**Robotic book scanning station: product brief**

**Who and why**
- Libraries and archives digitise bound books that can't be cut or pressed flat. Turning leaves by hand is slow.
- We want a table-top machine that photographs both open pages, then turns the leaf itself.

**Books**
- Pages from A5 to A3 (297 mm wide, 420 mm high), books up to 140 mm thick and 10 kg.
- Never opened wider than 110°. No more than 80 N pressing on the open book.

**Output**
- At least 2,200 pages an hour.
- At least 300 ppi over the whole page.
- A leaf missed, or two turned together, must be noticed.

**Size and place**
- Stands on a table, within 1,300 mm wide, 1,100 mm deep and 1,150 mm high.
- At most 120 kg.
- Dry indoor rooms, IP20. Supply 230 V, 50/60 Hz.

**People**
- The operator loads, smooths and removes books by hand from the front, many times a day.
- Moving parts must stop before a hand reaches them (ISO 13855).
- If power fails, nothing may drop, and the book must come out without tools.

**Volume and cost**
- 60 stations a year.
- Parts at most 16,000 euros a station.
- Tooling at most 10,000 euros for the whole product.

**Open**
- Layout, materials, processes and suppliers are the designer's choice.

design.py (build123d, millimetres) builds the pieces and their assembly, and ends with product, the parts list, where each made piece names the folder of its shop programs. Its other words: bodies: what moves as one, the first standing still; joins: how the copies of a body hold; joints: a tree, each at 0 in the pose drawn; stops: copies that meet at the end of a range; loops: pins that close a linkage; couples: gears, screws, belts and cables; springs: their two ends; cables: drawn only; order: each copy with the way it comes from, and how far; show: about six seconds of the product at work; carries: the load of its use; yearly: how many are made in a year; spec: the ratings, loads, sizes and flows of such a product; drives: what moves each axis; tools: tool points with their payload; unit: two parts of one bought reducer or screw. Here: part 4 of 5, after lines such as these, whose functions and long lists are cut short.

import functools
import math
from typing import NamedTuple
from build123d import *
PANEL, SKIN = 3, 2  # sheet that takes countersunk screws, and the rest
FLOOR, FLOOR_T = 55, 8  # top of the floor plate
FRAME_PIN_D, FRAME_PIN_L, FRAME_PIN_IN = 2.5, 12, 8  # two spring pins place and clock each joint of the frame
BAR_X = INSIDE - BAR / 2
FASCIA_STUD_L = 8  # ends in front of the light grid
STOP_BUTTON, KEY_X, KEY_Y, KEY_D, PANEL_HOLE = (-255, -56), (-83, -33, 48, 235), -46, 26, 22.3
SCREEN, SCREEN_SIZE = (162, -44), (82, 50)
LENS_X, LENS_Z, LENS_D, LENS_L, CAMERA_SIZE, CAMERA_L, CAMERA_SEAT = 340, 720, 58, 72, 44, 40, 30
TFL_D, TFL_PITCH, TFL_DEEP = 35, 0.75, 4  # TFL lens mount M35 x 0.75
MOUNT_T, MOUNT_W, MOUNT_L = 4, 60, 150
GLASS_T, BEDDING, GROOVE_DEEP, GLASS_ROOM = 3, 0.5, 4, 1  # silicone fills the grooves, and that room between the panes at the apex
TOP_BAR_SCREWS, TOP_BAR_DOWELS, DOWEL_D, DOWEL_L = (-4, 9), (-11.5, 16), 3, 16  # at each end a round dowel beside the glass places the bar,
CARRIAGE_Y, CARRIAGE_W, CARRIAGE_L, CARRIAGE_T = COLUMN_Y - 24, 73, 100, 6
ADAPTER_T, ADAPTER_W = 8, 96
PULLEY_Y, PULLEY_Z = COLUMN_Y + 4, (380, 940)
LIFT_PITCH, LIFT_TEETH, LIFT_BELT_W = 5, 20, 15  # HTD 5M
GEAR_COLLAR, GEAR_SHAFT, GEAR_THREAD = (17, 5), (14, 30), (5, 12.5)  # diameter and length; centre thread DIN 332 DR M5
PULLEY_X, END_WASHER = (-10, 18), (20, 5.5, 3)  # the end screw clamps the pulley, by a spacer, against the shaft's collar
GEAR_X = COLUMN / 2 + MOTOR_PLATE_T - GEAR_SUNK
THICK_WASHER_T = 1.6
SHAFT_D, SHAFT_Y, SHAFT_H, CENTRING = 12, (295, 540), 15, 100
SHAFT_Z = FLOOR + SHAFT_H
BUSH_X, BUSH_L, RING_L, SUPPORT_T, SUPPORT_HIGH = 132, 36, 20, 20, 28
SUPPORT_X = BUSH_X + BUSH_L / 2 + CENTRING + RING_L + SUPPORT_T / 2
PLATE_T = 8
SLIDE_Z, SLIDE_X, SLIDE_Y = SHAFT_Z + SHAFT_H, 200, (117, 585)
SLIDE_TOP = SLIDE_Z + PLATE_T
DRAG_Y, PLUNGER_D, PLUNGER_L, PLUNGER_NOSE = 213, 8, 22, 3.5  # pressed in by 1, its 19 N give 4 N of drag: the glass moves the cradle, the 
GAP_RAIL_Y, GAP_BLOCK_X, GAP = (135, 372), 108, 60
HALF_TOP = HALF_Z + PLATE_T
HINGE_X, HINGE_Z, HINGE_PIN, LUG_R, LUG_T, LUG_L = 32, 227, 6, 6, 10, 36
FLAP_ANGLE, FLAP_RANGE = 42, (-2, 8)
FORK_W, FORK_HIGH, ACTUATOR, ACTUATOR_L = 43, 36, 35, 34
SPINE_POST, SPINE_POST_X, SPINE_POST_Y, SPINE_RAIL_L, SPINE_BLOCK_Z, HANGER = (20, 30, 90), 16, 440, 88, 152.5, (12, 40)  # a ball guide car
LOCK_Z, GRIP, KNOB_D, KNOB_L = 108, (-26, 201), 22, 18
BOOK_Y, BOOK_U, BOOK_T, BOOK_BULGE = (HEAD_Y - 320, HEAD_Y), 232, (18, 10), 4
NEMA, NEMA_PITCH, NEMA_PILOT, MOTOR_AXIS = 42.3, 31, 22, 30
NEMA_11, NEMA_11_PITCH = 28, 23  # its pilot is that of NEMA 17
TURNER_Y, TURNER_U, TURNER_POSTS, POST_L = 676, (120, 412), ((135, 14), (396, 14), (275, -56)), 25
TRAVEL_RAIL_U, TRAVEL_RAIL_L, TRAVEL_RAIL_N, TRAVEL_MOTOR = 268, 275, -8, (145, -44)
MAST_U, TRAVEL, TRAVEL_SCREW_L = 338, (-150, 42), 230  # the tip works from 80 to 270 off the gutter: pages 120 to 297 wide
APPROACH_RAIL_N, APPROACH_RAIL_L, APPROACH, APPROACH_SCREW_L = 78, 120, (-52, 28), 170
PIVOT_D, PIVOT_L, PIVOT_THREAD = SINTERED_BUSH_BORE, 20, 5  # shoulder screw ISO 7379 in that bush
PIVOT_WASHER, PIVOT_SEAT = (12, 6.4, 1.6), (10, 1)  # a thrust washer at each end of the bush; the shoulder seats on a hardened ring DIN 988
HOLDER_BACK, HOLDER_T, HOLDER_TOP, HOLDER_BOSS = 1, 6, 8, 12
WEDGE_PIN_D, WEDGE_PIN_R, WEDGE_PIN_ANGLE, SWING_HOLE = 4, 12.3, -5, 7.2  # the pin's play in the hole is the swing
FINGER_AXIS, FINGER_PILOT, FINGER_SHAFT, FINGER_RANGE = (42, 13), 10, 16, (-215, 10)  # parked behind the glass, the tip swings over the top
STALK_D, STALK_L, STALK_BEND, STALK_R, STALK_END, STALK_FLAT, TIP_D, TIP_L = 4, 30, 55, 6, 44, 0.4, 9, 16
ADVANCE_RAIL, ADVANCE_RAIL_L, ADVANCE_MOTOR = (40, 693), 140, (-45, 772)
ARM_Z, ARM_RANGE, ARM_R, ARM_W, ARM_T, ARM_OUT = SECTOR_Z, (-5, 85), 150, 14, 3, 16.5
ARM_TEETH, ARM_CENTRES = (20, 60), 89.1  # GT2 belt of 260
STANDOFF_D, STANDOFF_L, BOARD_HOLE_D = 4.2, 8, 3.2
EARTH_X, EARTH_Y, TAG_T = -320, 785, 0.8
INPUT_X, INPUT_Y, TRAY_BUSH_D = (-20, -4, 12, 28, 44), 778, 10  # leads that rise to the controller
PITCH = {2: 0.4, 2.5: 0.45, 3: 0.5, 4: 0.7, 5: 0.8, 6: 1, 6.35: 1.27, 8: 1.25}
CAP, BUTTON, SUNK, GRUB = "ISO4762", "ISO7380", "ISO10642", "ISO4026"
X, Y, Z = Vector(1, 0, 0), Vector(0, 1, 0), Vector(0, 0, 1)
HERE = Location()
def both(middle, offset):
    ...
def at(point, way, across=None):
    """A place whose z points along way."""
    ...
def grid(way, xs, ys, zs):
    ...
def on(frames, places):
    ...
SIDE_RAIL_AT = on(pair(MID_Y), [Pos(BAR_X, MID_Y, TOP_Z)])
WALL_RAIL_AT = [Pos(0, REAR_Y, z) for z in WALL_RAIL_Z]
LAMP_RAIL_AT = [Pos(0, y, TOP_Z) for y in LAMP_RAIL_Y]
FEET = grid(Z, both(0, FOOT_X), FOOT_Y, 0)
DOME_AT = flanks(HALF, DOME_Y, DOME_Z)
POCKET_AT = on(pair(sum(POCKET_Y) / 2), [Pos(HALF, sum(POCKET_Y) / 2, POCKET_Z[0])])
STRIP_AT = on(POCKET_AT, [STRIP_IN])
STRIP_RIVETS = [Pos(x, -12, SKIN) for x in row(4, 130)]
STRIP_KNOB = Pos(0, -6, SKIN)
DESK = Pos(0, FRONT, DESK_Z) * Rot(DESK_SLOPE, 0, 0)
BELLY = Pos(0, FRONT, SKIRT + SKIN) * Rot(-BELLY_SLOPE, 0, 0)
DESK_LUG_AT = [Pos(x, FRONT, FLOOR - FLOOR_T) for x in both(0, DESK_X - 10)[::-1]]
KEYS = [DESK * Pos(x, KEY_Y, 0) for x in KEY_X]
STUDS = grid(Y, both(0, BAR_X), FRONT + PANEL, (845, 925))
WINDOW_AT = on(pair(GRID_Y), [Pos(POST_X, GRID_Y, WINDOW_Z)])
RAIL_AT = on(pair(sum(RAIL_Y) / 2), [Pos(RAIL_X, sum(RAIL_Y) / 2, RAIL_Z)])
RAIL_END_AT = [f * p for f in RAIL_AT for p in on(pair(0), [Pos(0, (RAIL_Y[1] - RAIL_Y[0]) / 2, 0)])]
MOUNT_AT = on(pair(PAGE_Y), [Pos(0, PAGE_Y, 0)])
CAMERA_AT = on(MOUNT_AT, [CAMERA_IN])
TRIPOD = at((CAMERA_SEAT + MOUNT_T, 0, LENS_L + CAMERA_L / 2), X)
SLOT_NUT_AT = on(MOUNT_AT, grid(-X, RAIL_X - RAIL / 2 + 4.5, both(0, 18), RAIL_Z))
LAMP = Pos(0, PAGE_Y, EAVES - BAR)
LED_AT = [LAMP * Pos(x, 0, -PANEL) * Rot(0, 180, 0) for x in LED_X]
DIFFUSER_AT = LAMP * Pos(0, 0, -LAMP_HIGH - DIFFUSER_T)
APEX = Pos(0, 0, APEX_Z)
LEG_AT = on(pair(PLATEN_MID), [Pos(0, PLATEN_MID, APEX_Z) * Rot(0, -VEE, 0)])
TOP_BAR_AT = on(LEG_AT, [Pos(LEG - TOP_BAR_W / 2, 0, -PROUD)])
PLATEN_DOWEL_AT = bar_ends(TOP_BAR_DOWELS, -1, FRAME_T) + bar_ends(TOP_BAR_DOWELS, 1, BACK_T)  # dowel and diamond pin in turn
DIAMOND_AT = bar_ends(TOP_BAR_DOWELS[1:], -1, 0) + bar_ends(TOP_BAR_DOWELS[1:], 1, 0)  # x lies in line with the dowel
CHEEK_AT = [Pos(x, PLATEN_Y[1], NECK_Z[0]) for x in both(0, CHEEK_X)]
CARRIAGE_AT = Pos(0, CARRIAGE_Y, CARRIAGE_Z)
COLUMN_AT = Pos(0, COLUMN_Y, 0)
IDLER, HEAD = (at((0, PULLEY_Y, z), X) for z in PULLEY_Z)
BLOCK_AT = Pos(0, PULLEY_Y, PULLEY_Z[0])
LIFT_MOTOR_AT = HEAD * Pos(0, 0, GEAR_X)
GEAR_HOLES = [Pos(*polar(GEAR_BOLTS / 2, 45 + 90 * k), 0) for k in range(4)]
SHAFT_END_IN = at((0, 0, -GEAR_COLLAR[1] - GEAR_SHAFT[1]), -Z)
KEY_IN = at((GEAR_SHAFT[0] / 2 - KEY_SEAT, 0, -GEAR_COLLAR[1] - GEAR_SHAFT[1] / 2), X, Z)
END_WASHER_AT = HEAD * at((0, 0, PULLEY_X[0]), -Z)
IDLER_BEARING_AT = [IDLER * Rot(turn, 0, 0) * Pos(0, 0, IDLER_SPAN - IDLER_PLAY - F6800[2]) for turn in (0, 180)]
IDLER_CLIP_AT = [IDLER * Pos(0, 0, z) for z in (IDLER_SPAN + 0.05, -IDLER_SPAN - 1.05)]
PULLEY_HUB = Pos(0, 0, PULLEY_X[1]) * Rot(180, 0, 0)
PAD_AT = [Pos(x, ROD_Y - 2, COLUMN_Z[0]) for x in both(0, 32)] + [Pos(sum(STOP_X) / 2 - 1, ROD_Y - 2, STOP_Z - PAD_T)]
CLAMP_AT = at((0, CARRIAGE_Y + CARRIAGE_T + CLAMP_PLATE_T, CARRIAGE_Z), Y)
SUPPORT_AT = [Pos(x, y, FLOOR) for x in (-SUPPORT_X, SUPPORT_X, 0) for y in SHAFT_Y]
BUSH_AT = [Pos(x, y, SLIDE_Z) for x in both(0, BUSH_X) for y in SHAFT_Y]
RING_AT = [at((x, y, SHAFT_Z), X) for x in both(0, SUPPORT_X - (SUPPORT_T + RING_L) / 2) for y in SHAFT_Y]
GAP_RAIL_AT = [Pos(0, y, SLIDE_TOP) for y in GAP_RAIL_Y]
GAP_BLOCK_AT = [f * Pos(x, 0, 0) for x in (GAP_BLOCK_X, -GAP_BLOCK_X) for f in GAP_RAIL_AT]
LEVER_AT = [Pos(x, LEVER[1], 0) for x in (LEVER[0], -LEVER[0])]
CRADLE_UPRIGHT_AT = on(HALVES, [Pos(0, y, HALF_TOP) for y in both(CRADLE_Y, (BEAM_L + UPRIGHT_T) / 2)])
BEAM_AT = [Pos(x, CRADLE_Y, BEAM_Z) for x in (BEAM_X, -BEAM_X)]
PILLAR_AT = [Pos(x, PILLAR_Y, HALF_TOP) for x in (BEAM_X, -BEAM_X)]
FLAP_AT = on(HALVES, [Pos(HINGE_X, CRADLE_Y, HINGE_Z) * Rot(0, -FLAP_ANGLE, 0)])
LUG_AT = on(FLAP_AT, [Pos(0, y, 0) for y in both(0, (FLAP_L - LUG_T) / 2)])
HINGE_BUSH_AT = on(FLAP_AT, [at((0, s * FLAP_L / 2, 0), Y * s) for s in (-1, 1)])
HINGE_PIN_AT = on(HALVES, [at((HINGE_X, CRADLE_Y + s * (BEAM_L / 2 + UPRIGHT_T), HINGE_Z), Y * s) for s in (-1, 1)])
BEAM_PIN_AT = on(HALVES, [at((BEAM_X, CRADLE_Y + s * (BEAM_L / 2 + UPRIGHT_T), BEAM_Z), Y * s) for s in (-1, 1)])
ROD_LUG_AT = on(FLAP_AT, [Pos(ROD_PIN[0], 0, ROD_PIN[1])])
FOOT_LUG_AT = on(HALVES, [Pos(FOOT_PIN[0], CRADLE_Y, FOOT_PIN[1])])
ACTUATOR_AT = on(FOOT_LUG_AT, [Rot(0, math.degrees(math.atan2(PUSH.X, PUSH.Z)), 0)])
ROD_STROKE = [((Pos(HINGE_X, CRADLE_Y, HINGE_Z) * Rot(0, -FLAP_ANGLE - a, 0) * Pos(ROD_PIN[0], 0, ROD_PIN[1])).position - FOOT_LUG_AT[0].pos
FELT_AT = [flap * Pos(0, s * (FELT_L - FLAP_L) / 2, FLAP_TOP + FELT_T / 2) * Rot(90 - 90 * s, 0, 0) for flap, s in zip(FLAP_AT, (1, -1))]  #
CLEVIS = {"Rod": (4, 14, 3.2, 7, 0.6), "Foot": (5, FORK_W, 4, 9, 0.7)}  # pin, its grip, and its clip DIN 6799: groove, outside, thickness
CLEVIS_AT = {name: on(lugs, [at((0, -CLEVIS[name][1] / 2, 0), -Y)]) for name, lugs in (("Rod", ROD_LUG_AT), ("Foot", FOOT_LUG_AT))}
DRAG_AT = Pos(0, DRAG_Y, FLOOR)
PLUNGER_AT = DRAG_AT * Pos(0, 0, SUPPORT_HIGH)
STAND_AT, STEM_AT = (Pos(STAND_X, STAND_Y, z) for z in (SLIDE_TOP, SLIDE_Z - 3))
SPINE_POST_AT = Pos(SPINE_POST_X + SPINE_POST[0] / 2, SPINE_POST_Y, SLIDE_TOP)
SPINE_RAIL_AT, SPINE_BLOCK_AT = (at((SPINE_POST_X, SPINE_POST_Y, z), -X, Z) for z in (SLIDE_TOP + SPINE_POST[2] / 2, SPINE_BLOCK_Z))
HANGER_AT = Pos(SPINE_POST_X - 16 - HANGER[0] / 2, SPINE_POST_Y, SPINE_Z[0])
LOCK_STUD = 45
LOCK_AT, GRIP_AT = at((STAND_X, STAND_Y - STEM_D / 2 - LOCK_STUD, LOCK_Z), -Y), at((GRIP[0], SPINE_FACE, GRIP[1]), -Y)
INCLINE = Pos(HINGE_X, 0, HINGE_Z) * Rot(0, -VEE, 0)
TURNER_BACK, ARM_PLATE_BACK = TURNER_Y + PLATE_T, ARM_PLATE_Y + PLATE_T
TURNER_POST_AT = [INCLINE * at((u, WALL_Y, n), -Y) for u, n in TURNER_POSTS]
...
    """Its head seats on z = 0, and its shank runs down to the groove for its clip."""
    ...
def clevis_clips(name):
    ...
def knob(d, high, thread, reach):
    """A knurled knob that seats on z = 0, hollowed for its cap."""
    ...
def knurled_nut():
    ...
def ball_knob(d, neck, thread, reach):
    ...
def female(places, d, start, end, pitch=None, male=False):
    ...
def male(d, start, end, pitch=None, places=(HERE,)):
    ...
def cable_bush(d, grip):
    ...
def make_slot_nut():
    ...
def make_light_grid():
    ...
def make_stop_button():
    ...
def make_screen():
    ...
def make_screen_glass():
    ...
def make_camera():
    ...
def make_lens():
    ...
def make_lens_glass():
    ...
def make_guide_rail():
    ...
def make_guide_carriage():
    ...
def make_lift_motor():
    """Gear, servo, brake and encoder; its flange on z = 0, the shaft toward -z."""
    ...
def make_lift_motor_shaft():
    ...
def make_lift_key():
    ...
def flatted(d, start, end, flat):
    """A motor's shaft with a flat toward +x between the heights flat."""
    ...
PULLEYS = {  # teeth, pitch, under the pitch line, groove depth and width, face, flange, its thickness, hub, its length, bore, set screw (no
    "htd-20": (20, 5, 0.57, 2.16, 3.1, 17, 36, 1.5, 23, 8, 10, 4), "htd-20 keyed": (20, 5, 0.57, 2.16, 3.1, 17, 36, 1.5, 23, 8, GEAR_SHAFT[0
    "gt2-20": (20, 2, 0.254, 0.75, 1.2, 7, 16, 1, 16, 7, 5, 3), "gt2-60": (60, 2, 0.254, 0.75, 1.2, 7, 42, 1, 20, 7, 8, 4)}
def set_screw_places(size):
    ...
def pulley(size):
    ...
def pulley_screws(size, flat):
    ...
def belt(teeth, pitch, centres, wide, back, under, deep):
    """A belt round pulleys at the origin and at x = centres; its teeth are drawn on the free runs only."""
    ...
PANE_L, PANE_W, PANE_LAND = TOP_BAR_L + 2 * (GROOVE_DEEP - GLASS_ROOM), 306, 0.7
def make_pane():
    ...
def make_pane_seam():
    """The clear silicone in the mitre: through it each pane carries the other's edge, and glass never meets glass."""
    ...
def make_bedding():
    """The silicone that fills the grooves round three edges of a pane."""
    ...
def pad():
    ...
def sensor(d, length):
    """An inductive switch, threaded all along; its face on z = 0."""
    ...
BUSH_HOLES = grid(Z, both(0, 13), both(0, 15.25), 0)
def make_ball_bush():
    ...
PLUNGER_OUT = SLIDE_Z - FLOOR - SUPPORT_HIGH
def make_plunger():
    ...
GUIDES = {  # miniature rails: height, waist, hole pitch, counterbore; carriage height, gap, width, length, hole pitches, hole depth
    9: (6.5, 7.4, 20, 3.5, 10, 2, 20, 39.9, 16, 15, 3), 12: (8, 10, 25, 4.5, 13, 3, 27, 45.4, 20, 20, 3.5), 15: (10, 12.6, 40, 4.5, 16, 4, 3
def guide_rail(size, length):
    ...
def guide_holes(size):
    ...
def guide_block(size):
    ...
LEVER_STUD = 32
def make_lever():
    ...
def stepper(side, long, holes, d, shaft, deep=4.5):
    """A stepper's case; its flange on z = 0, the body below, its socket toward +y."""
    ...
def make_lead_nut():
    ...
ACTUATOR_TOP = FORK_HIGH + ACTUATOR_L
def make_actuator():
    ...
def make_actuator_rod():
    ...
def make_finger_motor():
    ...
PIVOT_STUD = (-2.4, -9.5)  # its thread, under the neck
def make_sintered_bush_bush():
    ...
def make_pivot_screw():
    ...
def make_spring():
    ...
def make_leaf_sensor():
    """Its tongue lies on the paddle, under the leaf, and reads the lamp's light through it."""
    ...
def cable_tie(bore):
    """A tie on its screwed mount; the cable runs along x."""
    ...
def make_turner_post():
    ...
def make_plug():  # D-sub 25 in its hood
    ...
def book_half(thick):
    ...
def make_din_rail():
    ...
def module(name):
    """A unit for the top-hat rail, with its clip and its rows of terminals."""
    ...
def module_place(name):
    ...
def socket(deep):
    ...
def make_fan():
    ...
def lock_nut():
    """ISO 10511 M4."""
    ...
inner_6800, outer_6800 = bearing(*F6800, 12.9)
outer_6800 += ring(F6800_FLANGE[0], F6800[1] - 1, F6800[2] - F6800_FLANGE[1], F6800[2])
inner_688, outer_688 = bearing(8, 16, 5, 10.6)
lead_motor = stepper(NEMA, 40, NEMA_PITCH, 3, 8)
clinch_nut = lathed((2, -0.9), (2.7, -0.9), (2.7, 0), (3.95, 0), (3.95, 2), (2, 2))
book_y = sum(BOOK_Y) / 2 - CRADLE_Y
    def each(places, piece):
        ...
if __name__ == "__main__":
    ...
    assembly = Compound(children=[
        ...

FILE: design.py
        *each(SIDE_RAIL_AT, make_side_rail()),  # Side rail
        *each(WALL_RAIL_AT, make_wall_rail()),  # Wall rail
        *each(LAMP_RAIL_AT, make_lamp_rail()),  # Lamp rail
        *each(on(FRAME_PIN_AT, [Pos(0, 0, FRAME_PIN_L - FRAME_PIN_IN)]), make_frame_pin()),  # Frame pin
        make_back_wall(),  # Back wall-1
        *each(GROMMET_AT, cable_bush(GROMMET_D, PANEL)),  # Wall bush
        *each(TIE_AT + [ARM_TIE_AT], cable_tie(4.1)),  # Cable tie
        *each(BUNDLE_TIE_AT + MAINS_TIE_AT, cable_tie(9)),  # Bundle tie
        make_fascia(),  # Fascia-1
        *each(STUDS, lathed((0, 0), (2.75, 0), (2.75, 0.8), (2, 0.8), (2, FASCIA_STUD_L), (0, FASCIA_STUD_L))),  # Fascia stud
        *each(on(STUDS, [Pos(0, 0, PANEL)]), nut(7, 4, 3.2)),  # Fascia nut
        make_right_post(),  # Right post-1
        make_left_post(),  # Left post-1
        *each(WINDOW_AT, make_grid_window()),  # Grid window
        make_right_side(),  # Right side-1
        make_left_side(),  # Left side-1
        make_roof(),  # Roof-1
        *each(ROOF_NUT_AT, clinch_nut),  # Roof nut
        *each(COVER_NUT_AT, clinch_nut),  # Cover nut
        *each(DOME_NUT_AT, clinch_nut),  # Dome nut
        *each(POCKET_NUT_AT, clinch_nut),  # Pocket nut
        make_rear_cover(),  # Rear cover-1
        *each(HOOD_NUT_AT, clinch_nut),  # Hood nut
        make_rear_hood(),  # Rear hood-1
        *each(DOME_AT, make_dome()),  # Dome
        *screws("Dome screw"),  # Dome screw
        *each(POCKET_AT, make_pocket()),  # Pocket
        *each(STRIP_AT, make_pocket_strip()),  # Pocket strip
        *each(on(STRIP_AT, STRIP_RIVETS), lathed((0, -5.8), (2.6, -5.8, 1.5), (2.6, -4), (1.5, -4), (1.5, 0), (2.6, 0), (2.6, 1.8, 1.5), (0, 1.8))),  # Pocket rivet
        *each(on(STRIP_AT, [STRIP_KNOB]), ball_knob(16, 2, 4, 6)),  # Pocket knob
        make_console(),  # Console-1
        make_right_console_cap(),  # Right console cap-1
        make_left_console_cap(),  # Left console cap-1
        BELLY * make_console_bottom(),  # Console bottom-1
        make_sill(),  # Sill-1
        *each(DESK_LUG_AT, make_console_lug()),  # Console lug
        DESK * make_overlay(),  # Overlay-1
        *each(KEYS, lathed((0, -18), (11, -18), (11, 0), (KEY_D / 2, 0), (KEY_D / 2, 1), (KEY_D / 2 - 1, 1.5), (0, 1.5))),  # Key
        *each(on(KEYS + [DESK * Pos(*STOP_BUTTON, 0)], [Pos(0, 0, -SKIN - 4)]), nut(26, 22, 4)),  # Panel nut
        DESK * Pos(*STOP_BUTTON, 0) * make_stop_button(),  # Stop button-1
        DESK * Pos(*STOP_BUTTON, 0) * lathed((0, 9), (15, 9), (17, 22), (15, 25), (0, 26)),  # Stop mushroom-1
        DESK * Pos(*SCREEN, 0) * make_screen(),  # Screen-1
        DESK * Pos(*SCREEN, 0) * make_screen_glass(),  # Screen glass-1
        *each([Pos(x, 0, 0) for x in (BAR_X, -BAR_X)], make_light_grid()),  # Light grid
        *each(RAIL_AT, make_camera_rail()),  # Camera rail
        *each(RAIL_END_AT, make_rail_end()),  # Rail end
        *each(SLOT_NUT_AT, make_slot_nut()),  # Slot nut
        *each(MOUNT_AT, make_camera_mount()),  # Camera mount
        *each(CAMERA_AT, make_camera()),  # Camera
        *each(CAMERA_AT, make_lens()),  # Lens
        *each(CAMERA_AT, make_lens_glass()),  # Lens glass
        *each(on(CAMERA_AT, [TRIPOD]), screw(BUTTON, 6.35, 9.5)),  # Tripod screw
        LAMP * make_lamp_tray(),  # Lamp tray-1
        *each(LED_AT, make_led_board()),  # LED board

        DIFFUSER_AT * make_diffuser(),  # Diffuser-1
        COLUMN_AT * make_column(),  # Column-1
        COLUMN_AT * make_guide_rail(),  # Guide rail-1
        CARRIAGE_AT * make_guide_carriage(),  # Guide carriage-1
        make_motor_plate(),  # Motor plate-1
        *each(on(SCREWS["Motor plate screw"].places, [Pos(0, 0, -THICK_WASHER_T)]), ring(12, 4.3, 0, THICK_WASHER_T)),  # Motor plate washer
        make_jack_block(),  # Jack block-1
        make_lift_stop(),  # Lift stop-1
        make_switch_plate(),  # Switch plate-1
        SWITCH_AT * sensor(8, 45),  # Lift switch-1
        SWITCH_NUT_AT * nut(13, 8, 4),  # Lift switch nut-1
        *each(PAD_AT, pad()),  # Lift pad
        LIFT_MOTOR_AT * make_lift_motor(),  # Lift motor-1
        LIFT_MOTOR_AT * make_lift_motor_shaft(),  # Lift motor shaft-1
        LIFT_MOTOR_AT * KEY_IN * make_lift_key(),  # Lift key-1
        HEAD * ring(END_WASHER[0], GEAR_SHAFT[0] + 0.1, PULLEY_X[1], GEAR_X - GEAR_COLLAR[1]),  # Pulley spacer-1
        HEAD * PULLEY_HUB * pulley("htd-20 keyed"),  # Lift pulley-1
        END_WASHER_AT * ring(*END_WASHER[:2], 0, END_WASHER[2]),  # Pulley end washer-1
        IDLER * PULLEY_HUB * pulley("htd-20"),  # Idler pulley-1
        IDLER * PULLEY_HUB * pulley_screws("htd-20", 0),  # Idler pulley screws-1
        at((0, PULLEY_Y, PULLEY_Z[0]), X, Z) * belt((LIFT_TEETH, LIFT_TEETH), LIFT_PITCH, PULLEY_Z[1] - PULLEY_Z[0], LIFT_BELT_W, 1, 0.57, 2.03),  # Lift belt-1
        BLOCK_AT * make_idler_block(),  # Idler block-1
        IDLER * make_idler_shaft(),  # Idler shaft-1
        *each(IDLER_BEARING_AT, inner_6800),  # Idler inner ring
        *each(IDLER_BEARING_AT, outer_6800),  # Idler outer ring
        *each(IDLER_CLIP_AT, e_clip(8, 16, 1)),  # Idler clip
        CLAMP_AT * make_belt_clamp(),  # Belt clamp-1
        CLAMP_AT * make_clamp_plate(),  # Clamp plate-1
        make_adapter(),  # Adapter-1
        *each(CHEEK_AT, make_cheek()),  # Cheek
        APEX * make_back_plate(),  # Back plate-1
        APEX * make_vee_frame(),  # V frame-1
        APEX * make_apex_shoe(),  # Apex shoe-1
        *each(TOP_BAR_AT, make_top_bar()),  # Top bar
        *dowels(PLATEN_DOWEL_AT[::2], DOWEL_D, DOWEL_L),  # Platen dowel
        *each(DIAMOND_AT, make_diamond_pin()),  # Diamond pin
        *each(LEG_AT, make_pane()),  # Pane
        *each(LEG_AT, make_bedding()),  # Pane bedding
        APEX * make_pane_seam(),  # Pane seam-1
        *each(SUPPORT_AT, make_shaft_support()),  # Shaft support
        *dowels(grid(X, SUPPORT_X + SUPPORT_T / 2, SHAFT_Y, SHAFT_Z), SHAFT_D, 2 * SUPPORT_X + SUPPORT_T),  # Cradle shaft
        *each(RING_AT, ring(24, SHAFT_D - 0.4, *both(0, RING_L / 2))),  # Stop ring
        *each(BUSH_AT, make_ball_bush()),  # Ball bush
        DRAG_AT * make_drag_block(),  # Drag block-1
        PLUNGER_AT * make_plunger(),  # Drag plunger-1
        PLUNGER_AT * lathed((0, -4), (PLUNGER_NOSE / 2, -4), (PLUNGER_NOSE / 2, PLUNGER_OUT, 1), (0, PLUNGER_OUT)),  # Drag pin-1
        make_slide_plate(),  # Slide plate-1
        *each(GAP_RAIL_AT, guide_rail(15, 2 * SLIDE_X)),  # Gap rail
        *each(GAP_BLOCK_AT, guide_block(15)),  # Gap carriage
        make_right_half(),  # Right half-1
        make_left_half(),  # Left half-1
        *each(on(LEVER_AT, [Pos(0, 0, SLIDE_TOP)]), make_clamp_spacer()),  # Clamp spacer
        *each(on(LEVER_AT, [Pos(0, 0, HALF_TOP)]), ring(12, 6.4, 0, 1.6)),  # Clamp washer
        *each(on(LEVER_AT, [Pos(0, 0, HALF_TOP + 1.6)]), make_lever()),  # Clamp lever
        *each(CRADLE_UPRIGHT_AT, make_cradle_upright()),  # Cradle upright
        *each(PILLAR_AT, make_pillar()),  # Pillar
        *each(BEAM_AT, make_beam()),  # Beam
        *dowels(BEAM_PIN_AT, HINGE_PIN, 24),  # Beam dowel
        *dowels(HINGE_PIN_AT, HINGE_PIN, 24),  # Hinge pin
        *each(FLAP_AT, make_flap()),  # Flap
        *each(FELT_AT, make_flap_felt()),  # Flap felt
        *each(LUG_AT, make_hinge_lug()),  # Hinge lug
        *each(HINGE_BUSH_AT, lathed((3.02, 0.9), (6, 0.9), (6, 0), (4, 0), (4, -7), (3.02, -7))),  # Hinge bush
        *each(ROD_LUG_AT, make_rod_lug()),  # Rod lug
        *each(CLEVIS_AT["Rod"], clevis_pin(*CLEVIS["Rod"])),  # Rod pin
        *clevis_clips("Rod"),  # Rod clip
        *each(FOOT_LUG_AT, make_foot_lug()),  # Foot lug
        *each(CLEVIS_AT["Foot"], clevis_pin(*CLEVIS["Foot"])),  # Foot pin
        *clevis_clips("Foot"),  # Foot clip
        *each(ACTUATOR_AT, make_actuator_fork()),  # Actuator fork
        *each(ACTUATOR_AT, make_actuator()),  # Flap actuator
        *each(ACTUATOR_AT, make_actuator_rod()),  # Actuator rod
        STAND_AT * make_spine_stand(),  # Spine stand-1
        STEM_AT * make_spine_stem(),  # Spine stem-1
        STEM_AT * Pos(0, 0, 2.1) * Rot(0, 0, 90) * e_clip(7, 14, 0.9),  # Stem clip-1
        SPINE_POST_AT * make_spine_post(),  # Spine post-1
        SPINE_RAIL_AT * guide_rail(15, SPINE_RAIL_L),  # Spine rail-1
        SPINE_BLOCK_AT * guide_block(15),  # Spine carriage-1
        HANGER_AT * make_spine_hanger(),  # Spine hanger-1
        make_spine_strip(),  # Spine strip-1
        make_spine_felt(),  # Spine felt-1
        make_spine_end(),  # Spine end-1
        LOCK_AT * knob(KNOB_D, KNOB_L, 6, LOCK_STUD),  # Lock knob-1
        GRIP_AT * knob(KNOB_D, KNOB_L, 6, 6),  # Grip knob-1
        *each([LOCK_AT, GRIP_AT], lathed((0, KNOB_L - 1), (0.4 * KNOB_D, KNOB_L - 1), (0.4 * KNOB_D, KNOB_L + 0.3), (0, KNOB_L + 0.3))),  # Knob cap
        FLAP_AT[0] * Pos(0, book_y, 0) * book_half(BOOK_T[1]),  # Right leaves-1
        FLAP_AT[1] * Pos(0, -book_y, 0) * book_half(BOOK_T[0]),  # Left leaves-1
        ADVANCE_RAIL_AT * guide_rail(15, ADVANCE_RAIL_L),  # Advance rail-1
        ADVANCE_BLOCK_AT * guide_block(15),  # Advance carriage-1
        *each(BRACKET_AT, make_motor_bracket()),  # Motor bracket
        ADVANCE_MOTOR_AT * lead_motor,  # Advance motor-1
        ADVANCE_MOTOR_AT * lathed((0, -30), (4, -30), (4, 150), (0, 150)),  # Advance screw-1
        ADVANCE_NUT_AT * make_lead_nut(),  # Advance nut-1
        FOOT_BLOCK_AT * make_foot_block(),  # Foot block-1
        make_arm_plate(),  # Arm plate-1
        ARM_GROMMET_AT * cable_bush(GROMMET_D, PLATE_T),  # Arm bush-1
        *each(TURNER_POST_AT, make_turner_post()),  # Turner post
        make_turner_plate(),  # Turner plate-1
        *dowels(STOP_PIN_AT, 4, 16),  # Stop pin
        *each(HOME_AT, sensor(5, 28)),  # Home switch
        *each(HOME_NUT_AT, nut(8, 5, 2.5)),  # Home switch nut
        PLUG_AT * make_plug(),  # Turner plug-1
        TRAVEL_RAIL_AT * guide_rail(12, TRAVEL_RAIL_L),  # Travel rail-1
        TRAVEL_BLOCK_AT * guide_block(12),  # Travel carriage-1
        TRAVEL_CASE_AT * lead_motor,  # Travel motor-1
        TRAVEL_MOTOR_AT * lathed((0, -30), (4, -30), (4, TRAVEL_SCREW_L), (0, TRAVEL_SCREW_L)),  # Travel screw-1
        TRAVEL_NUT_AT * make_lead_nut(),  # Travel nut-1
        MAST * make_mast(),  # Mast-1
        APPROACH_RAIL_AT * guide_rail(9, APPROACH_RAIL_L),  # Approach rail-1
        APPROACH_BLOCK_AT * guide_block(9),  # Approach carriage-1
        *dowels(APPROACH_PIN_AT, 4, 12),  # Approach pin
        SHELF * make_shelf(),  # Shelf-1
        CLIMBER_CASE_AT * stepper(NEMA_11, 32, NEMA_11_PITCH, 2.5, 5, 4),  # Approach motor-1
        *each(on(SCREWS["Shelf screw"].places, [Pos(0, 0, -0.5)]), ring(7, 3.2, 0, 0.5)),  # Shelf washer
        CLIMB_SCREW_AT * lathed((0, -7), (2, -7), (2, 0), (2.5, 0), (2.5, APPROACH_SCREW_L), (0, APPROACH_SCREW_L)),  # Approach screw-1
        behind(CLIMB_SCREW_AT, PANEL)[0] * nut(7, 4, 3.2),  # Approach nut-1
        HOLDER * make_wedge(),  # Wedge-1
        HOLDER * make_holder(),  # Holder-1
        HOLDER * Pos(0, 0, HOLDER_BACK) * make_sintered_bush_bush(),  # Pivot bush-1
        PIVOT_AT * ring(PIVOT_SEAT[0], PIVOT_THREAD + 0.05, -PIVOT_SEAT[1], 0),  # Pivot seat-1
        *each(on(PIVOT_AT, grid(Z, 0, 0, (0, PIVOT_L - PIVOT_WASHER[2]))), ring(*PIVOT_WASHER[:2], 0, PIVOT_WASHER[2])),  # Pivot washer
        PIVOT_AT * make_pivot_screw(),  # Pivot screw-1
        *dowels([HOLDER * WEDGE_PIN_IN * Pos(0, 0, HOLDER_BACK + HOLDER_T)], WEDGE_PIN_D, 16),  # Wedge pin
        HOLDER * SPRING_IN * make_spring(),  # Finger spring-1
        FINGER * make_finger_motor(),  # Finger motor-1
        COUPLING_AT * flatted(STALK_D, -11 - FINGER_SHAFT, 0, (-9, 0)),  # Finger motor shaft-1
        COUPLING_AT * make_coupling(),  # Coupling-1
        STALK * make_stalk(),  # Finger stalk-1
        STALK * TIP_IN * make_finger_tip(),  # Finger tip-1
        ARM * make_arm_housing(),  # Arm housing-1
        *each(ARM_BEARING_AT, inner_688),  # Arm inner ring
        *each(ARM_BEARING_AT, outer_688),  # Arm outer ring
        ARM * make_arm_shaft(),  # Arm shaft-1
        ARM_PULLEY_AT[1] * ring(10.5, 8.1, -1, 0),  # Arm shim-1
        ARM_PULLEY_AT[1] * pulley("gt2-60"),  # Arm pulley-1
        ARM_PULLEY_AT[1] * pulley_screws("gt2-60", 0),  # Arm pulley screws-1
        ARM_CASE_AT * stepper(NEMA, 40, NEMA_PITCH, 3, 5),  # Arm motor-1
        ARM_MOTOR_AT * flatted(5, -30, 24, (9, 24)),  # Arm motor shaft-1
        ARM_PULLEY_AT[0] * pulley("gt2-20"),  # Arm pinion-1
        ARM_PULLEY_AT[0] * pulley_screws("gt2-20", 0.5),  # Arm pinion screws-1
        at((0, ARM_PLATE_BACK + 12.5, ARM_Z - ARM_CENTRES), Y, Z) * belt(ARM_TEETH, 2, ARM_CENTRES, 6, 0.38, 0.254, 0.75),  # Arm belt-1
        ARM * Pos(0, 0, ARM_OUT) * make_arm(),  # Turning arm-1
        PADDLE * make_paddle(),  # Paddle-1
        PADDLE_STUD_AT[0] * stud(6),  # Guide stud-1
        PADDLE_STUD_AT[1] * stud(12),  # Paddle stud-1
        PADDLE_NUT_AT * knurled_nut(),  # Paddle nut-1
        LEAF_SENSOR_AT * make_leaf_sensor(),  # Leaf sensor-1
        make_tray(),  # Tray-1
        *each(TRAY_NUT_AT, clinch_nut),  # Tray nut
        *each(TRAY_BUSH_AT, cable_bush(TRAY_BUSH_D, SKIN)),  # Tray bush
        *each(PLUG_BUSH_AT, cable_bush(GROMMET_D, SKIN)),  # Wide tray bush
        *each(DIN_AT, make_din_rail()),  # DIN rail
        module_place("Mains terminals") * module("Mains terminals"),  # Mains terminals-1
        module_place("Supply 24 V") * module("Supply 24 V"),  # Supply 24 V-1
        module_place("Supply 48 V") * module("Supply 48 V"),  # Supply 48 V-1
        module_place("Lamp driver") * module("Lamp driver"),  # Lamp driver-1
        module_place("Computer") * module("Computer"),  # Computer-1
        module_place("Safety relay") * module("Safety relay"),  # Safety relay-1
        module_place("Contactor") * module("Contactor"),  # Contactor-1
        module_place("Controller") * module("Controller"),  # Controller-1
        module_place("Servo drive") * module("Servo drive"),  # Servo drive-1
        module_place("Low-volt terminals") * module("Low-volt terminals"),  # Low-volt terminals-1
        module_place("Shunt regulator") * module("Shunt regulator"),  # Shunt regulator-1
        *each(STANDOFF_AT, ring(STANDOFF_D, 3, 0, STANDOFF_L)),  # Standoff
        BOARD_AT * make_driver_board(),  # Driver board-1
        *each([place for place, _ in EARTH_STUDS.values()], stud(12)),  # Earth stud
        *each(TAG_AT.values(), ring(9, 4.3, 0, TAG_T)),  # Earth tag
        *each([TAG_AT[name] * Pos(0, 0, TAG_T) for name in EARTH_STUDS], nut(7, 4, 3.2)),  # Earth nut
        INLET_AT * socket(55),  # Mains inlet-1
        DATA_AT * socket(30),  # Data sockets-1
        *each(SOCKET_NUT_AT, nut(5.5, 3, 2.4)),  # Socket nut
        FAN_AT * make_fan(),  # Fan-1
        *each(FAN_NUT_AT, lock_nut()),  # Fan nut
        *screws("Base screw"),  # Base screw
        *screws("Top screw"),  # Top screw
        *screws("Wall rail screw"),  # Wall rail screw
        *screws("Lamp rail screw"),  # Lamp rail screw
        *screws("Wall screw"),  # Wall screw
        *screws("Side screw"),  # Side screw
        *screws("Post screw"),  # Post screw
        *screws("Roof screw"),  # Roof screw
        *screws("Cover screw"),  # Cover screw
        *screws("Grid screw"),  # Grid screw
        *screws("Lug screw"),  # Lug screw
        *screws("Console screw"),  # Console screw
        *screws("Sill screw"),  # Sill screw
        *screws("Belly screw"),  # Belly screw
        *screws("Rail end screw"),  # Rail end screw
        *screws("Rail front screw"),  # Rail front screw
        *screws("Rail rear screw"),  # Rail rear screw
        *screws("Mount screw"),  # Mount screw
        *screws("Lamp screw"),  # Lamp screw
        *screws("LED screw"),  # LED screw
        *screws("Diffuser screw"),  # Diffuser screw
        *screws("Column screw"),  # Column screw
        *screws("Guide screw"),  # Guide screw
        *screws("Block screw"),  # Block screw
        *screws("Motor plate screw"),  # Motor plate screw
        *screws("Gear screw"),  # Gear screw
        *screws("Pulley end screw"),  # Pulley end screw
        *screws("Jack screw"),  # Jack screw
        *screws("Jack block screw"),  # Jack block screw
        *screws("Clamp plate screw"),  # Clamp plate screw
        *screws("Stop screw"),  # Stop screw
        *screws("Clamp screw"),  # Clamp screw
        *screws("Adapter screw"),  # Adapter screw
        *screws("Cheek screw"),  # Cheek screw
        *screws("Platen screw"),  # Platen screw
        *screws("Frame screw"),  # Frame screw
        *screws("Back plate screw"),  # Back plate screw
        *screws("Shoe screw"),  # Shoe screw
        *screws("Support screw"),  # Support screw
        *screws("Shaft screw"),  # Shaft screw
        *screws("Bush screw"),  # Bush screw
        *screws("Gap rail screw"),  # Gap rail screw
        *screws("Half screw"),  # Half screw
        *screws("Half cap screw"),  # Half cap screw
        *screws("Hinge set screw"),  # Hinge set screw
        *screws("Upright screw"),  # Upright screw
        *screws("Pillar screw"),  # Pillar screw
        *screws("Beam screw"),  # Beam screw
        *screws("Hinge lug screw"),  # Hinge lug screw
        *screws("Rod lug screw"),  # Rod lug screw
        *screws("Foot lug screw"),  # Foot lug screw
        *screws("Fork screw"),  # Fork screw
        *screws("Stand screw"),  # Stand screw
        *screws("Spine post screw"),  # Spine post screw
        *screws("Spine rail screw"),  # Spine rail screw
        *screws("Hanger screw"),  # Hanger screw
        *screws("Spine screw"),  # Spine screw
        *screws("Spine end screw"),  # Spine end screw
        *screws("Advance rail screw"),  # Advance rail screw
        *screws("Foot block screw"),  # Foot block screw
        *screws("Arm plate screw"),  # Arm plate screw
        *screws("Turner screw"),  # Turner screw
        *screws("Turner post screw"),  # Turner post screw
        *screws("Bracket screw"),  # Bracket screw
        *screws("Stepper screw"),  # Stepper screw
        *screws("Nut screw"),  # Nut screw
        *screws("Travel rail screw"),  # Travel rail screw
        *screws("Mast screw"),  # Mast screw
        *screws("Approach rail screw"),  # Approach rail screw
        *screws("Shelf screw"),  # Shelf screw
        *screws("Climber screw"),  # Climber screw
        *screws("Wedge screw"),  # Wedge screw
        *screws("Finger motor screw"),  # Finger motor screw
        *screws("Coupling screw"),  # Coupling screw
        *screws("Flag screw"),  # Flag screw
        *screws("Housing screw"),  # Housing screw
        *screws("Arm motor screw"),  # Arm motor screw
        *screws("Arm screw"),  # Arm screw
        *screws("Leaf sensor screw"),  # Leaf sensor screw
        *screws("Plug screw"),  # Plug screw
        *screws("Tray screw"),  # Tray screw
        *screws("DIN rail screw"),  # DIN rail screw
        *screws("Board screw"),  # Board screw
        *screws("Socket screw"),  # Socket screw
        *screws("Earth screw"),  # Earth screw
        *screws("Fan screw"),  # Fan screw
        *screws("Hood screw"),  # Hood screw
        *screws("Tie screw"),  # Tie screw
    ])


# ---- The product
PAINT, ANODISED, PLASTIC = "#1e1d1c paint", "#26282b anodised", "black plastic"
SHEET, PLATE, PROFILE, STAINLESS = "aluminium 5052-H32", "aluminium 6061-T6", "aluminium 6063-T6", "stainless steel 304"

MADE = {
    (SHEET, PAINT): ["Back wall", "Fascia", "Right post", "Left post", "Right side", "Left side", "Roof", "Rear cover", "Rear hood", "Pocket", "Pocket strip", "Console", "Right console cap", "Left console cap", "Console bottom", "Sill"],
    (SHEET, ANODISED): ["Camera mount", "Actuator fork", "Motor bracket", "Mast", "Shelf", "Apex shoe"],
    (SHEET, "aluminium"): ["Lamp tray", "Tray", "Paddle"],
    (PROFILE, ANODISED): ["Base rail", "Front upright", "Rear upright", "Side rail", "Wall rail", "Lamp rail", "Camera rail", "Column"],
    (PLATE, ANODISED): ["Floor plate", "Console lug", "Rail end", "Motor plate", "Lift stop", "Idler block", "V frame", "Shaft support", "Slide plate", "Right half", "Left half", "Clamp spacer", "Cradle upright", "Beam", "Flap",
                        "Hinge lug", "Rod lug", "Foot lug", "Spine stand", "Spine strip", "Spine end", "Turner plate", "Foot block", "Wedge", "Holder", "Coupling", "Arm housing",
                        "Jack block", "Switch plate", "Drag block", "Spine post", "Spine hanger"],
    (PLATE, "#5d6f80 anodised"): ["Back plate", "Top bar", "Cheek", "Adapter", "Belt clamp", "Clamp plate", "Arm plate"],
    ("stainless steel 303", "stainless steel"): ["Pillar", "Spine stem", "Idler shaft", "Arm shaft"],
    (STAINLESS, "stainless steel"): ["Turning arm", "Finger stalk", "Finger spring"],
    ("ABS", "#141414 plastic"): ["Dome"], ("acrylic", "white plastic"): ["Diffuser"], ("PET", "#56626e plastic"): ["Overlay"], ("felt", "#3b4450 felt"): ["Flap felt", "Spine felt"],
    ("silicone", "white plastic"): ["Finger tip"], ("FR4", "white plastic"): ["LED board"], ("FR4", "green plastic"): ["Driver board"],
    ("acrylic", "#1e1d1c plastic"): ["Grid window"]}


def bought(name, finish="steel", material="steel", grams=None, threads=None, **more):
    return {"bought": name, "finish": finish, "material": material, **({"grams": grams} if grams else {}), **({"threads": threads} if threads else {}), **more}


def guide(label, size, length, rail_grams, block_grams):
    name = f"profile rail and carriage miniature {size}, long, {length} long"
    return {f"{label} rail": bought(name, "ground steel", "bearing steel", rail_grams), f"{label} carriage": bought(name, "ground steel", "bearing steel", block_grams, female(guide_holes(size), 3, 0, -GUIDES[size][10]))}


def lead_drive(label, length):
    name = f"lead screw stepper motor 17 x 40, Tr8 x 8, {length} long, 1.2 A"
    return {f"{label} motor": bought(name, "black paint", "steel", 274, female(square(NEMA_PITCH, 0), 3, 0, -4.5)),
            f"{label} screw": bought(name, "rolled steel", STAINLESS, length // 3), f"{label} nut": bought(name, "brass", "brass", 14)}


def pulley_unit(label, screws_label, size, name, grams):
    hub, bore, grub = PULLEYS[size][8], *PULLEYS[size][10:]
    places = set_screw_places(size)
    return {label: bought(name, "aluminium", "aluminium 6061", grams, female(places, grub, bore / 2, hub / 2)),
            screws_label: bought(name, "black steel", "steel", None, male(grub, bore / 2, bore / 2 + grub + 1.5, places=places))}


PLANNED = {"Floor plate": {"threads": female(FEET, 8, FLOOR - FLOOR_T, FLOOR)}}
LIFT_DRIVE = "servo gear motor 48 V 200 W 0.64 N m with encoder, 24 V spring brake with release lever, and planetary gearbox 60, 5:1, keyed shaft 14 x 30 for 340 N radial"  # the belt pulls with 260 N at most
LIFT_GUIDE = "double shaft guide 10 x 40, hardened shafts, carriage on four circuits of recirculating balls, for a belt drive, 496 long"
FLAP_DRIVE = "captive linear stepper actuator 35 x 34, self-locking lead screw 1 mm, 125 N, 200 N at rest, 0.7 A, with home switch"
APPROACH_DRIVE = "non-captive linear stepper 11 x 32, lead screw 5 x 4, 170 long, 25 N, 0.67 A, with encoder"
FINGER_DRIVE = "planetary gear motor 22, 24 V 0.25 A, 60:1, 100 rpm, 0.2 N m, with encoder"
ARM_DRIVE = "NEMA stepper motor 17, 42 x 40, D shaft 5, 0.42 N m, 1.2 A"
PLUNGER_NAME = "spring plunger M8 x 22, pin, socket, acetal, 10 to 38 N"
STOP_NAME, SCREEN_NAME, CAMERA_NAME = "emergency stop 22, head 34, twist release, 2 NC, short body", "touch screen 3.5 inch, 24 V 2 W, self-adhesive bezel", "industrial camera 31 megapixel, sensor 22.3 x 16.7, USB 3, TFL mount"
BOUGHT = {
    "Foot": bought("levelling foot M8 x 45, grade 8.8, base 40", PLASTIC, "steel", 35, male(8, 14, FLOOR)), "Foot nut": {"bought": "ISO4032 M8"},
    "Rail bush": bought("push-in cable bush 16 x 40", PLASTIC, "PA6"), "Floor bush": bought("push-in cable bush 30 x 8", PLASTIC, "PA6"),
    "Wall bush": bought("push-in cable bush 16 x 3", PLASTIC, "PA6"), "Arm bush": bought("push-in cable bush 16 x 8", PLASTIC, "PA6"), "Tray bush": bought("split push-in cable bush 10 x 2", PLASTIC, "PA6"),
    "Wide tray bush": bought("split push-in cable bush 16 x 2", PLASTIC, "PA6"),
    **dict.fromkeys(("Cable tie", "Bundle tie"), bought("saddle mount for an M3 screw, with cable tie", PLASTIC, "PA6")),
    "Fascia stud": bought(f"weld stud M4 x {FASCIA_STUD_L}, ISO 13918 PT, aluminium", "aluminium", "aluminium 5052-H32", None, male(4, 1, FASCIA_STUD_L)),
    **dict.fromkeys(("Roof nut", "Cover nut", "Dome nut", "Pocket nut", "Tray nut", "Hood nut"), {"bought": "CLINCH M4"}), **dict.fromkeys(("Fascia nut", "Approach nut", "Earth nut"), {"bought": "ISO4032 M4"}),
    "Frame pin": bought("slotted spring pin ISO 8752 2.5 x 12, heavy duty, 4.38 kN", "blackened steel", "spring steel", 0.274, flexible=True),
    "Socket nut": {"bought": "ISO4032 M3"}, "Shelf washer": {"bought": "ISO7089 M3"}, "Motor plate washer": bought("thick washer DIN 7349, 4.3 x 12 x 1.6", "zinc steel"),
    "Turner post": bought("hexagon spacer M6 x 25, threaded through", "zinc steel", "steel", 12, female([HERE], 6, 0, POST_L)),
    "Pocket knob": bought("ball knob 16 with stud M4 x 6", PLASTIC, "steel", 5, male(4, 0, -6)),
    "Pocket rivet": {"bought": "RIVET 3x4", "finish": PAINT},
    "Key": bought("flat piezo key 22, 24 V, 1 NO", "#d5dbe0 plastic", "aluminium", 15, male(22, 0, -18, 1.5)), "Panel nut": bought("panel nut M22 x 1.5", "steel", "brass", 5, female([HERE], 22, 0, 4, 1.5)),
    "Stop button": bought(STOP_NAME, "yellow plastic", "PA6", 25, male(22, 0, -14, 1.5)), "Stop mushroom": bought(STOP_NAME, "#d22d28 plastic", "PA6", 10),
    "Screen": bought(SCREEN_NAME, "#d5dbe0 plastic", "ABS", 50), "Screen glass": bought(SCREEN_NAME, "#3a5c8c plastic", "glass", 10),
    "Light grid": bought("safety light grid type 4, 24 V 3 W, infrared, 800 high, 14 mm resolution, 10 ms, sender or receiver", "#3a3428 paint", "aluminium", 810),
    "Slot nut": bought("slot nut 8, M5", "zinc steel", "steel", 12, female([HERE], 5, 1.2, -6.4)),
    "Camera": bought(CAMERA_NAME, "#55534f paint", "aluminium", 180, female([TRIPOD], 6.35, -MOUNT_T, -MOUNT_T - 8) + female([HERE], TFL_D, LENS_L, LENS_L + 2 * TFL_DEEP, TFL_PITCH)),
    "Lens": bought("lens 28 mm, TFL mount", "#101010 paint", "aluminium", 420, male(TFL_D, LENS_L, LENS_L + TFL_DEEP, TFL_PITCH)),  # covers 450 x 335, all the clear glass, at 365 ppi
    "Lens glass": bought("lens 28 mm, TFL mount", "#3a5c8c plastic", "glass", 10),
    "Tripod screw": bought("tripod screw 1/4-20 UNC x 3/8", "steel", "steel", 5, male(6.35, 0, -9.5)),
    "Guide rail": bought(LIFT_GUIDE, "ground steel", "hardened shaft steel", 900), "Guide carriage": bought(LIFT_GUIDE, "aluminium", "aluminium", 320, female(seen(SCREWS["Adapter screw"].places, CARRIAGE_AT), 5, -ADAPTER_T, -ADAPTER_T - CARRIAGE_T - 1)),
    "Lift switch": bought("inductive switch M8 x 1, 24 V PNP, 3 mm on all metals", "chrome", "brass", 15, male(8, 0, -45, 1)), "Home switch": bought("inductive switch M5 x 0.5, 24 V PNP, 1.5 mm on all metals", "chrome", "stainless steel", 5, male(5, 0, -28, 0.5)),
    "Lift switch nut": {"bought": "ISO4035 M8x1"}, "Home switch nut": {"bought": "ISO4035 M5x0.5"},
    "Lift pad": bought("self-adhesive rubber bumper 9 x 6", "black rubber", "rubber"), "Stop ring": bought("rubber buffer ring 12 x 24 x 20", "black rubber", "rubber"),
    "Lift motor": bought(LIFT_DRIVE, "black paint", "aluminium", 2200, female(GEAR_HOLES, 5, 0, 8)), "Lift motor shaft": bought(LIFT_DRIVE, "steel", "steel", None, female([SHAFT_END_IN], GEAR_THREAD[0], 0, -GEAR_THREAD[1])),
    "Lift pulley": bought("HTD 5M pulley, steel, 20 teeth for 15 mm belt, 14 H7 bore with keyway 5", "blackened steel", "steel C45", 95), "Lift key": bought("parallel key DIN6885 A 5 x 5 x 25, steel C45", "bright steel", "steel C45", 4.7),
    "Pulley spacer": bought("spacer ring 14 x 20 x 2.5"), "Pulley end washer": bought("shaft end washer 5.5 x 20 x 3", "blackened steel"),
    **pulley_unit("Idler pulley", "Idler pulley screws", "htd-20", "HTD 5M pulley, 20 teeth for 15 mm belt, 10 bore, two set screws", 41),
    **pulley_unit("Arm pulley", "Arm pulley screws", "gt2-60", "GT2 pulley, 60 teeth for 6 mm belt, 8 bore, two set screws", 32), **pulley_unit("Arm pinion", "Arm pinion screws", "gt2-20", "GT2 pulley, 20 teeth for 6 mm belt, 5 bore, two set screws", 6),
    "Lift belt": bought("timing belt round-tooth 5 mm, 15 wide, 1220 long, 244 teeth", "#b9c6d2 plastic", "rubber", 70, flexible=True),  # cut from the roll, its ends meet in the clamp; drawn closed
    "Arm belt": bought("timing belt round-tooth 2 mm, 6 wide, endless, 260 long, 130 teeth", "black rubber", "rubber", 2, flexible=True),
    **{f"Idler {half} ring": bought("flanged ball bearing F6800-2RS, 10 x 19 x 5", "ground steel", "bearing steel") for half in ("inner", "outer")},
    "Arm inner ring": {"bought": "BEARING 688"}, "Arm outer ring": {"bought": "BEARING 688"},
    "Idler clip": {"bought": "DIN6799 8"}, "Stem clip": {"bought": "DIN6799 7"}, "Arm shim": bought("shim ring 8 x 10.5 x 1"),
    "Pane": bought(f"toughened, double-coated glass {GLASS_T} mm, {PANE_L} x {PANE_W}, one edge bevelled", "clear", "glass"),
    **dict.fromkeys(("Pane bedding", "Pane seam"), bought("neutral-cure structural silicone, from the cartridge", "clear", "silicone")),
    "Cradle shaft": bought("hardened and ground shaft 12 h6, 580 long", "ground steel", "hardened shaft steel"),
    "Ball bush": bought("sealed linear ball bushing SC12UU in its block, 410 N", ANODISED, "aluminium", 102, female(BUSH_HOLES, 5, 0, -12)),
    **guide("Gap", 15, 2 * SLIDE_X, 420, 92), **guide("Spine", 15, SPINE_RAIL_L, 92, 92), **guide("Advance", 15, ADVANCE_RAIL_L, 148, 92), **guide("Travel", 12, TRAVEL_RAIL_L, 195, 54), **guide("Approach", 9, APPROACH_RAIL_L, 46, 26),
    "Clamp washer": {"bought": "ISO7089 M6"}, "Clamp lever": bought("clamping lever M6 x 32, 45 long", PLASTIC, "steel", 35, male(6, 0, -LEVER_STUD)),
    "Beam dowel": {"bought": "ISO2338 6x24", "finish": "blackened steel"}, "Hinge pin": {"bought": "ISO2338 6x24"}, "Platen dowel": {"bought": "ISO2338 3x16"},
    "Diamond pin": bought("diamond locating pin, hardened, shank 3 m6 x 6, relieved head 3.96 x 10"),
    **{f"{name} pin": bought(f"clevis pin {pin[0]} for a grip of {pin[1]}, grooved for a clip", "zinc steel") for name, pin in CLEVIS.items()}, **{f"{name} clip": {"bought": f"DIN6799 {pin[2]}"} for name, pin in CLEVIS.items()},
    "Drag plunger": bought(PLUNGER_NAME, "blackened steel", "mild steel", 5.4, male(PLUNGER_D, 0, -PLUNGER_L)), "Drag pin": bought(PLUNGER_NAME, "white plastic", "acetal (POM)"),
    "Stop pin": {"bought": "ISO2338 4x16"}, "Approach pin": {"bought": "ISO2338 4x12"}, "Wedge pin": {"bought": "ISO2338 4x16"},
    "Hinge bush": bought("polymer flanged bush 6 x 8 x 8", "grey plastic", "acetal (POM)"),
    "Flap actuator": bought(FLAP_DRIVE, "#2b2b2b paint", "steel", 160, female(square(26, FORK_HIGH), 3, 0, 5)), "Actuator rod": bought(FLAP_DRIVE, "stainless steel", STAINLESS, 25),
    "Lock knob": bought("knurled knob 22 with stud M6 x 45", PLASTIC, "steel", 16, male(6, 0, -LOCK_STUD)), "Grip knob": bought("knurled knob 22 with stud M6 x 6", PLASTIC, "steel", 9, male(6, 0, -6)),
    "Knob cap": bought("cap for knurled knob 22", "#d9dcdf plastic", "PA6"),
    "Right leaves": bought("bound book 232 x 320", "#f4f2ea paint", "paper", 650, prop=True), "Left leaves": bought("bound book 232 x 320", "#f4f2ea paint", "paper", 1050, prop=True),
    **lead_drive("Advance", 150), **lead_drive("Travel", TRAVEL_SCREW_L),
    "Approach motor": bought(APPROACH_DRIVE, "aluminium", "steel", 115, female(square(NEMA_11_PITCH, 0), 2.5, 0, -4)), "Approach screw": bought(APPROACH_DRIVE, "stainless steel", STAINLESS, 26, male(4, 0, -7)),
    "Pivot screw": bought("shoulder screw 6 x 20, M5, ISO 7379, 12.9", "blackened steel", "alloy steel 12.9", 8.2, male(PIVOT_THREAD, *PIVOT_STUD)),  # 3.5 N m, with thread locker
    "Pivot seat": bought("support ring DIN 988 S 5 x 10 x 1, hardened", "steel", "spring steel"), "Pivot washer": bought("ptfe washer M6, 6.4 x 12 x 1.6", "white plastic", "PTFE"),
    "Pivot bush": bought("sintered bronze bush 6 x 10 x 16", "bronze", "sintered bronze SINT-A50, oil-soaked", 5.31),
    "Guide stud": {"bought": "STUD M4x6"}, "Paddle stud": {"bought": "STUD M4x12"}, "Paddle nut": {"bought": "DIN466 M4"},
    "Finger motor": bought(FINGER_DRIVE, "#202020 paint", "steel", 85, female(square(12, 0), 2.5, 0, -5)), "Finger motor shaft": bought(FINGER_DRIVE, "steel", "steel", 3),
    "Arm motor": bought(ARM_DRIVE, "black paint", "steel", 260, female(square(NEMA_PITCH, 0), 3, 0, -4.5)), "Arm motor shaft": bought(ARM_DRIVE),
    "Leaf sensor": bought("light sensor 24 V, analogue, with a flat side-view probe", PLASTIC, "PC", 8, female(grid(Z, both(0, 4.5), 0, 0), 3, 0, 6)),
    "Turner plug": bought("D-sub 25 plug and socket in a hood", "#53657a plastic", "ABS", 45),
    "DIN rail": bought("top-hat rail 35 x 7.5, 640 long", "zinc steel"),
    **{name: bought(label, "#9a9da0 plastic", "PC V0", grams) for name, label, grams in (
        ("Mains terminals", "rail terminals 230 V: L, N and a bridged PE block, 2.5 mm2", 90), ("Supply 24 V", "rail power supply 230 V to 24 V 150 W", 320), ("Supply 48 V", "rail power supply 230 V to 48 V 480 W", 1500),
        ("Lamp driver", "rail LED driver 230 V to 24 V 60 W", 190), ("Computer", "fanless quad-core computer 24 V 45 W", 1300), ("Safety relay", "two-channel safety relay 24 V with feedback loop", 180),
        ("Contactor", "contactor 24 V coil, 3 x 12 A and a mirror contact", 330), ("Controller", "programmable controller 24 V, 24 inputs, 24 outputs, 8 step channels", 480),
        ("Servo drive", "servo drive 48 V 10 A with two-channel safe stop 1 inputs of 2 ms, safely limited speed and torque, and safe brake control", 280), ("Low-volt terminals", "rail terminals 24 V with fuses", 160),
        ("Shunt regulator", "rail shunt regulator for a 48 V bus, cuts in at 53 V, with its 10 ohm 25 W braking resistor", 260))},
    "Standoff": {"bought": "STANDOFF M3x8"}, "Earth stud": {"bought": "STUD M4x12"}, "Earth tag": bought("toothed ring terminal M4, earth", "brass", "brass"),
    "Mains inlet": bought("IEC C14 inlet 230 V 6 A with switch, fuse and filter", PLASTIC, "PA6 V0", 110), "Data sockets": bought("panel sockets for network, USB and monitor", PLASTIC, "ABS", 40),
    "Fan": bought("fan 80 x 25, 24 V 2 W", PLASTIC, "PBT-GF30", 80), "Fan nut": {"bought": "ISO10511 M4"},
    **{name: {"bought": f"{s.kind} M{s.d}x{s.length}", "finish": "stainless steel" if name in ("Wall screw", "Platen screw", "Post screw", "Frame screw", "Mount screw") else "blackened steel"} for name, s in SCREWS.items()}}


def copies(*names):
    """Copies by name: "Pin-2" is one, ("Pin", 1, 4) a run, and the name of a set of screws all of them."""
    out = []
    for n in names:
        if isinstance(n, tuple):
            out += [f"{n[0]}-{k}" for k in range(n[1], n[2] + 1)]
        else:
            out += [f"{n}-{k + 1}" for k in range(len(SCREWS[n].places))] if n in SCREWS else [n if n[-1].isdigit() else f"{n}-1"]
    return out


def share(k, name, count=None):
    """The right (k = 0) or left (k = 1) half of a piece's copies."""
    half = (count or len(SCREWS[name].places)) // 2
    return name, k * half + 1, (k + 1) * half


def joint(name, kind, parent, body, place, axis, span=None, **more):
    return {"name": name, "type": kind, "on": parent, "moves": body, "at": list(place.position), "axis": list(axis), **({"range": list(span)} if span else {}), **more}


def put(way, travel, *names):
    return [{"put": copies(*names), "from": list(way), "travel": travel}]


def one_by_one(way, travel, *names):
    return [step for name in copies(*names) for step in put(way, travel, name)]


def axial(name, places, travel, start=1):
    """Each copy comes down its own axis; those that come the same way share a step."""
    ways = {}
    for k, place in enumerate(places):
        ways.setdefault(tuple(round(v, 4) for v in way_of(place)), []).append(f"{name}-{start + k}")
    return [{"put": names, "from": list(way), "travel": travel} for way, names in ways.items()]


def drive(*names, way_in=0):
    steps = []
    for n in names:
        name, start, last = n if isinstance(n, tuple) else (n, 1, len(SCREWS[n].places))
        steps += axial(name, SCREWS[name].places[start - 1:last], SCREWS[name].length + (way_in or 3), start)
    return steps


def drive_rail(name, carriages, shift):
    """A guide rail's screws; its carriages (copy: place) are pushed along by shift to reach those under them."""
    places, names = SCREWS[name].places, copies(name)
    under = lambda p: any(abs((c.inverse() * p).position.X) < 33 and abs((c.inverse() * p).position.Y) < 1 for c in carriages.values())
    step = lambda hidden: {"put": [n for n, p in zip(names, places) if under(p) == hidden], "from": list(way_of(places[0])), "travel": 25}
    return [step(False), {**step(True), "aside": {n: list(way_of(c, X) * shift) for n, c in carriages.items()}}]


def from_side(name, count, move):
    """Left and right copies come in from their open side of the frame, then make their last move."""
    return [{"put": copies(share(k, name, count)), "path": [list(move), list(way * 60)]} for k, way in enumerate((-X, X))]


def earth(k, way):
    return put(way, 15, f"Earth tag-{k}") + put(way, 15, f"Earth nut-{k}")


def first(*names):
    return [{"put": copies(*names)}]


def group(name, steps, way, travel):
    return [{"group": name, "steps": steps}, {"put": [f"@{name}"], "from": list(way), "travel": travel}]


PINNED = [bar for bars in (copies("Front upright-2", "Rear upright-2", "Front upright-1", "Rear upright-1"), copies(("Wall rail", 1, 2)), copies(("Lamp rail", 1, 2))) for _ in "ab" for bar in bars for _ in "ab"]  # the bar that holds each frame pin


def pinned(bar):
    """A bar of the frame, and the pins at both its ends."""
    ends = [k for k, holder in enumerate(PINNED) if holder == bar][::2]
    return first(bar) + [step for k in ends for step in axial("Frame pin", FRAME_PIN_AT[k:k + 2], FRAME_PIN_L, k + 1)]


def pinned_in(way, travel, *bars):
    return [step for bar in copies(*bars) for step in group(f"pinned {bar.lower()}", pinned(bar), way, travel)]


SIDES = ("right", "left")
OUT = (X, -X)
UP_FLAP, OFF_FLAP = way_of(INCLINE, X), way_of(INCLINE)


def half_bodies(k):
    side, n = SIDES[k], k + 1
    return {
        f"{side} half": copies(f"{side.title()} half", share(k, "Gap carriage", 4), share(k, "Half screw"), share(k, "Half cap screw"), share(k, "Cradle upright", 4), share(k, "Upright screw"), f"Pillar-{n}", f"Pillar screw-{n}", f"Beam-{n}",
                               f"Beam screw-{n}", share(k, "Beam dowel", 4), share(k, "Hinge pin", 4), share(k, "Hinge set screw"), f"Foot lug-{n}", share(k, "Foot lug screw"), f"Cable tie-{n}", f"Tie screw-{n}"),
        f"{side} lever": copies(f"Clamp lever-{n}"),
        f"{side} flap": copies(f"Flap-{n}", f"Flap felt-{n}", share(k, "Hinge lug", 4), share(k, "Hinge bush", 4), share(k, "Hinge lug screw"), f"Rod lug-{n}", share(k, "Rod lug screw"), f"{side.title()} leaves"),
        f"{side} actuator": copies(f"Flap actuator-{n}", f"Actuator fork-{n}", share(k, "Fork screw"), f"Foot pin-{n}", f"Foot clip-{n}"),
        f"{side} rod": copies(f"Actuator rod-{n}", f"Rod pin-{n}", f"Rod clip-{n}")}


def half_joints(k):
    side, n, turn = SIDES[k], k + 1, (-Y, Y)[k]
    return [joint(f"{side} lever", "screw", "cradle", f"{side} lever", LEVER_AT[k] * Pos(0, 0, HALF_TOP), Z, (0, 90), pitch=PITCH[6]),
            joint(f"{side} gap", "slide", "cradle", f"{side} half", GAP_BLOCK_AT[2 * k], OUT[k], (0, GAP), after={f"{side} lever": 90}, holds_by=[f"Clamp washer-{n}", f"{side.title()} half-1"]),
            joint(f"{side} flap", "hinge", f"{side} half", f"{side} flap", FLAP_AT[k], turn, FLAP_RANGE),
            joint(f"{side} actuator", "hinge", f"{side} half", f"{side} actuator", FOOT_LUG_AT[k], turn),
            joint(f"{side} rod", "slide", f"{side} actuator", f"{side} rod", ACTUATOR_AT[k] * Pos(0, 0, ACTUATOR_TOP), way_of(ACTUATOR_AT[k]), ROD_STROKE)]


def half_steps(k):
    side, n = SIDES[k], k + 1
    rear, front = (f"Cradle upright-{2 * k + j}" for j in ((2, 1), (1, 2))[k])
    return group(f"{side} half", first(f"{side.title()} half") + put(Z, 30, f"Pillar-{n}", f"Foot lug-{n}", front, rear) + drive(share(k, "Upright screw"), share(k, "Pillar screw"), share(k, "Foot lug screw"))
                 + put(Z, 40, f"Beam-{n}") + drive(share(k, "Beam screw")) + axial("Beam dowel", BEAM_PIN_AT[2 * k:2 * k + 2], 30, 2 * k + 1) + put(Z, 10, f"Cable tie-{n}") + drive(("Tie screw", n, n)),
                 Z, 200) + drive(share(k, "Half screw"), share(k, "Half cap screw")) + put(Z, 10, f"Clamp washer-{n}") + put(Z, 40, f"Clamp lever-{n}")


def flap_steps(k):
    side, n, off = SIDES[k], k + 1, way_of(FLAP_AT[k])
    return (group(f"{side} flap", first(f"Flap-{n}") + put(-off, 20, share(k, "Hinge lug", 4), f"Rod lug-{n}") + drive(share(k, "Hinge lug screw"), share(k, "Rod lug screw"))
                  + axial("Hinge bush", HINGE_BUSH_AT[2 * k:2 * k + 2], 10, 2 * k + 1) + put(off, 10, f"Flap felt-{n}"), Z, 200)
            + axial("Hinge pin", HINGE_PIN_AT[2 * k:2 * k + 2], 30, 2 * k + 1) + drive(share(k, "Hinge set screw"))
            + group(f"{side} actuator", first(f"Flap actuator-{n}", f"Actuator rod-{n}") + put(-way_of(ACTUATOR_AT[k]), 20, f"Actuator fork-{n}") + drive(share(k, "Fork screw")), OUT[k], 150)
            + [step for name, places in CLEVIS_AT.items() for step in put(way_of(places[k]), 50, f"{name} pin-{n}") + put(-way_of(places[k], X), 12, f"{name} clip-{n}")])


ALONG_PIVOT = way_of(HOLDER)
FINGER_STEPS = (
    first("Holder") + put(ALONG_PIVOT, 20, "Pivot bush") + put(ALONG_PIVOT, 30, "Home switch-4") + put(-ALONG_PIVOT, 25, "Home switch nut-4") + put(-ALONG_PIVOT, 40, "Finger motor", "Finger motor shaft") + drive("Finger motor screw")
    + put(ALONG_PIVOT, 20, "Coupling") + group("stalk", first("Finger stalk") + put(way_of(STALK * TIP_IN), TIP_L, "Finger tip"), ALONG_PIVOT, 20) + drive("Coupling screw", "Flag screw"))
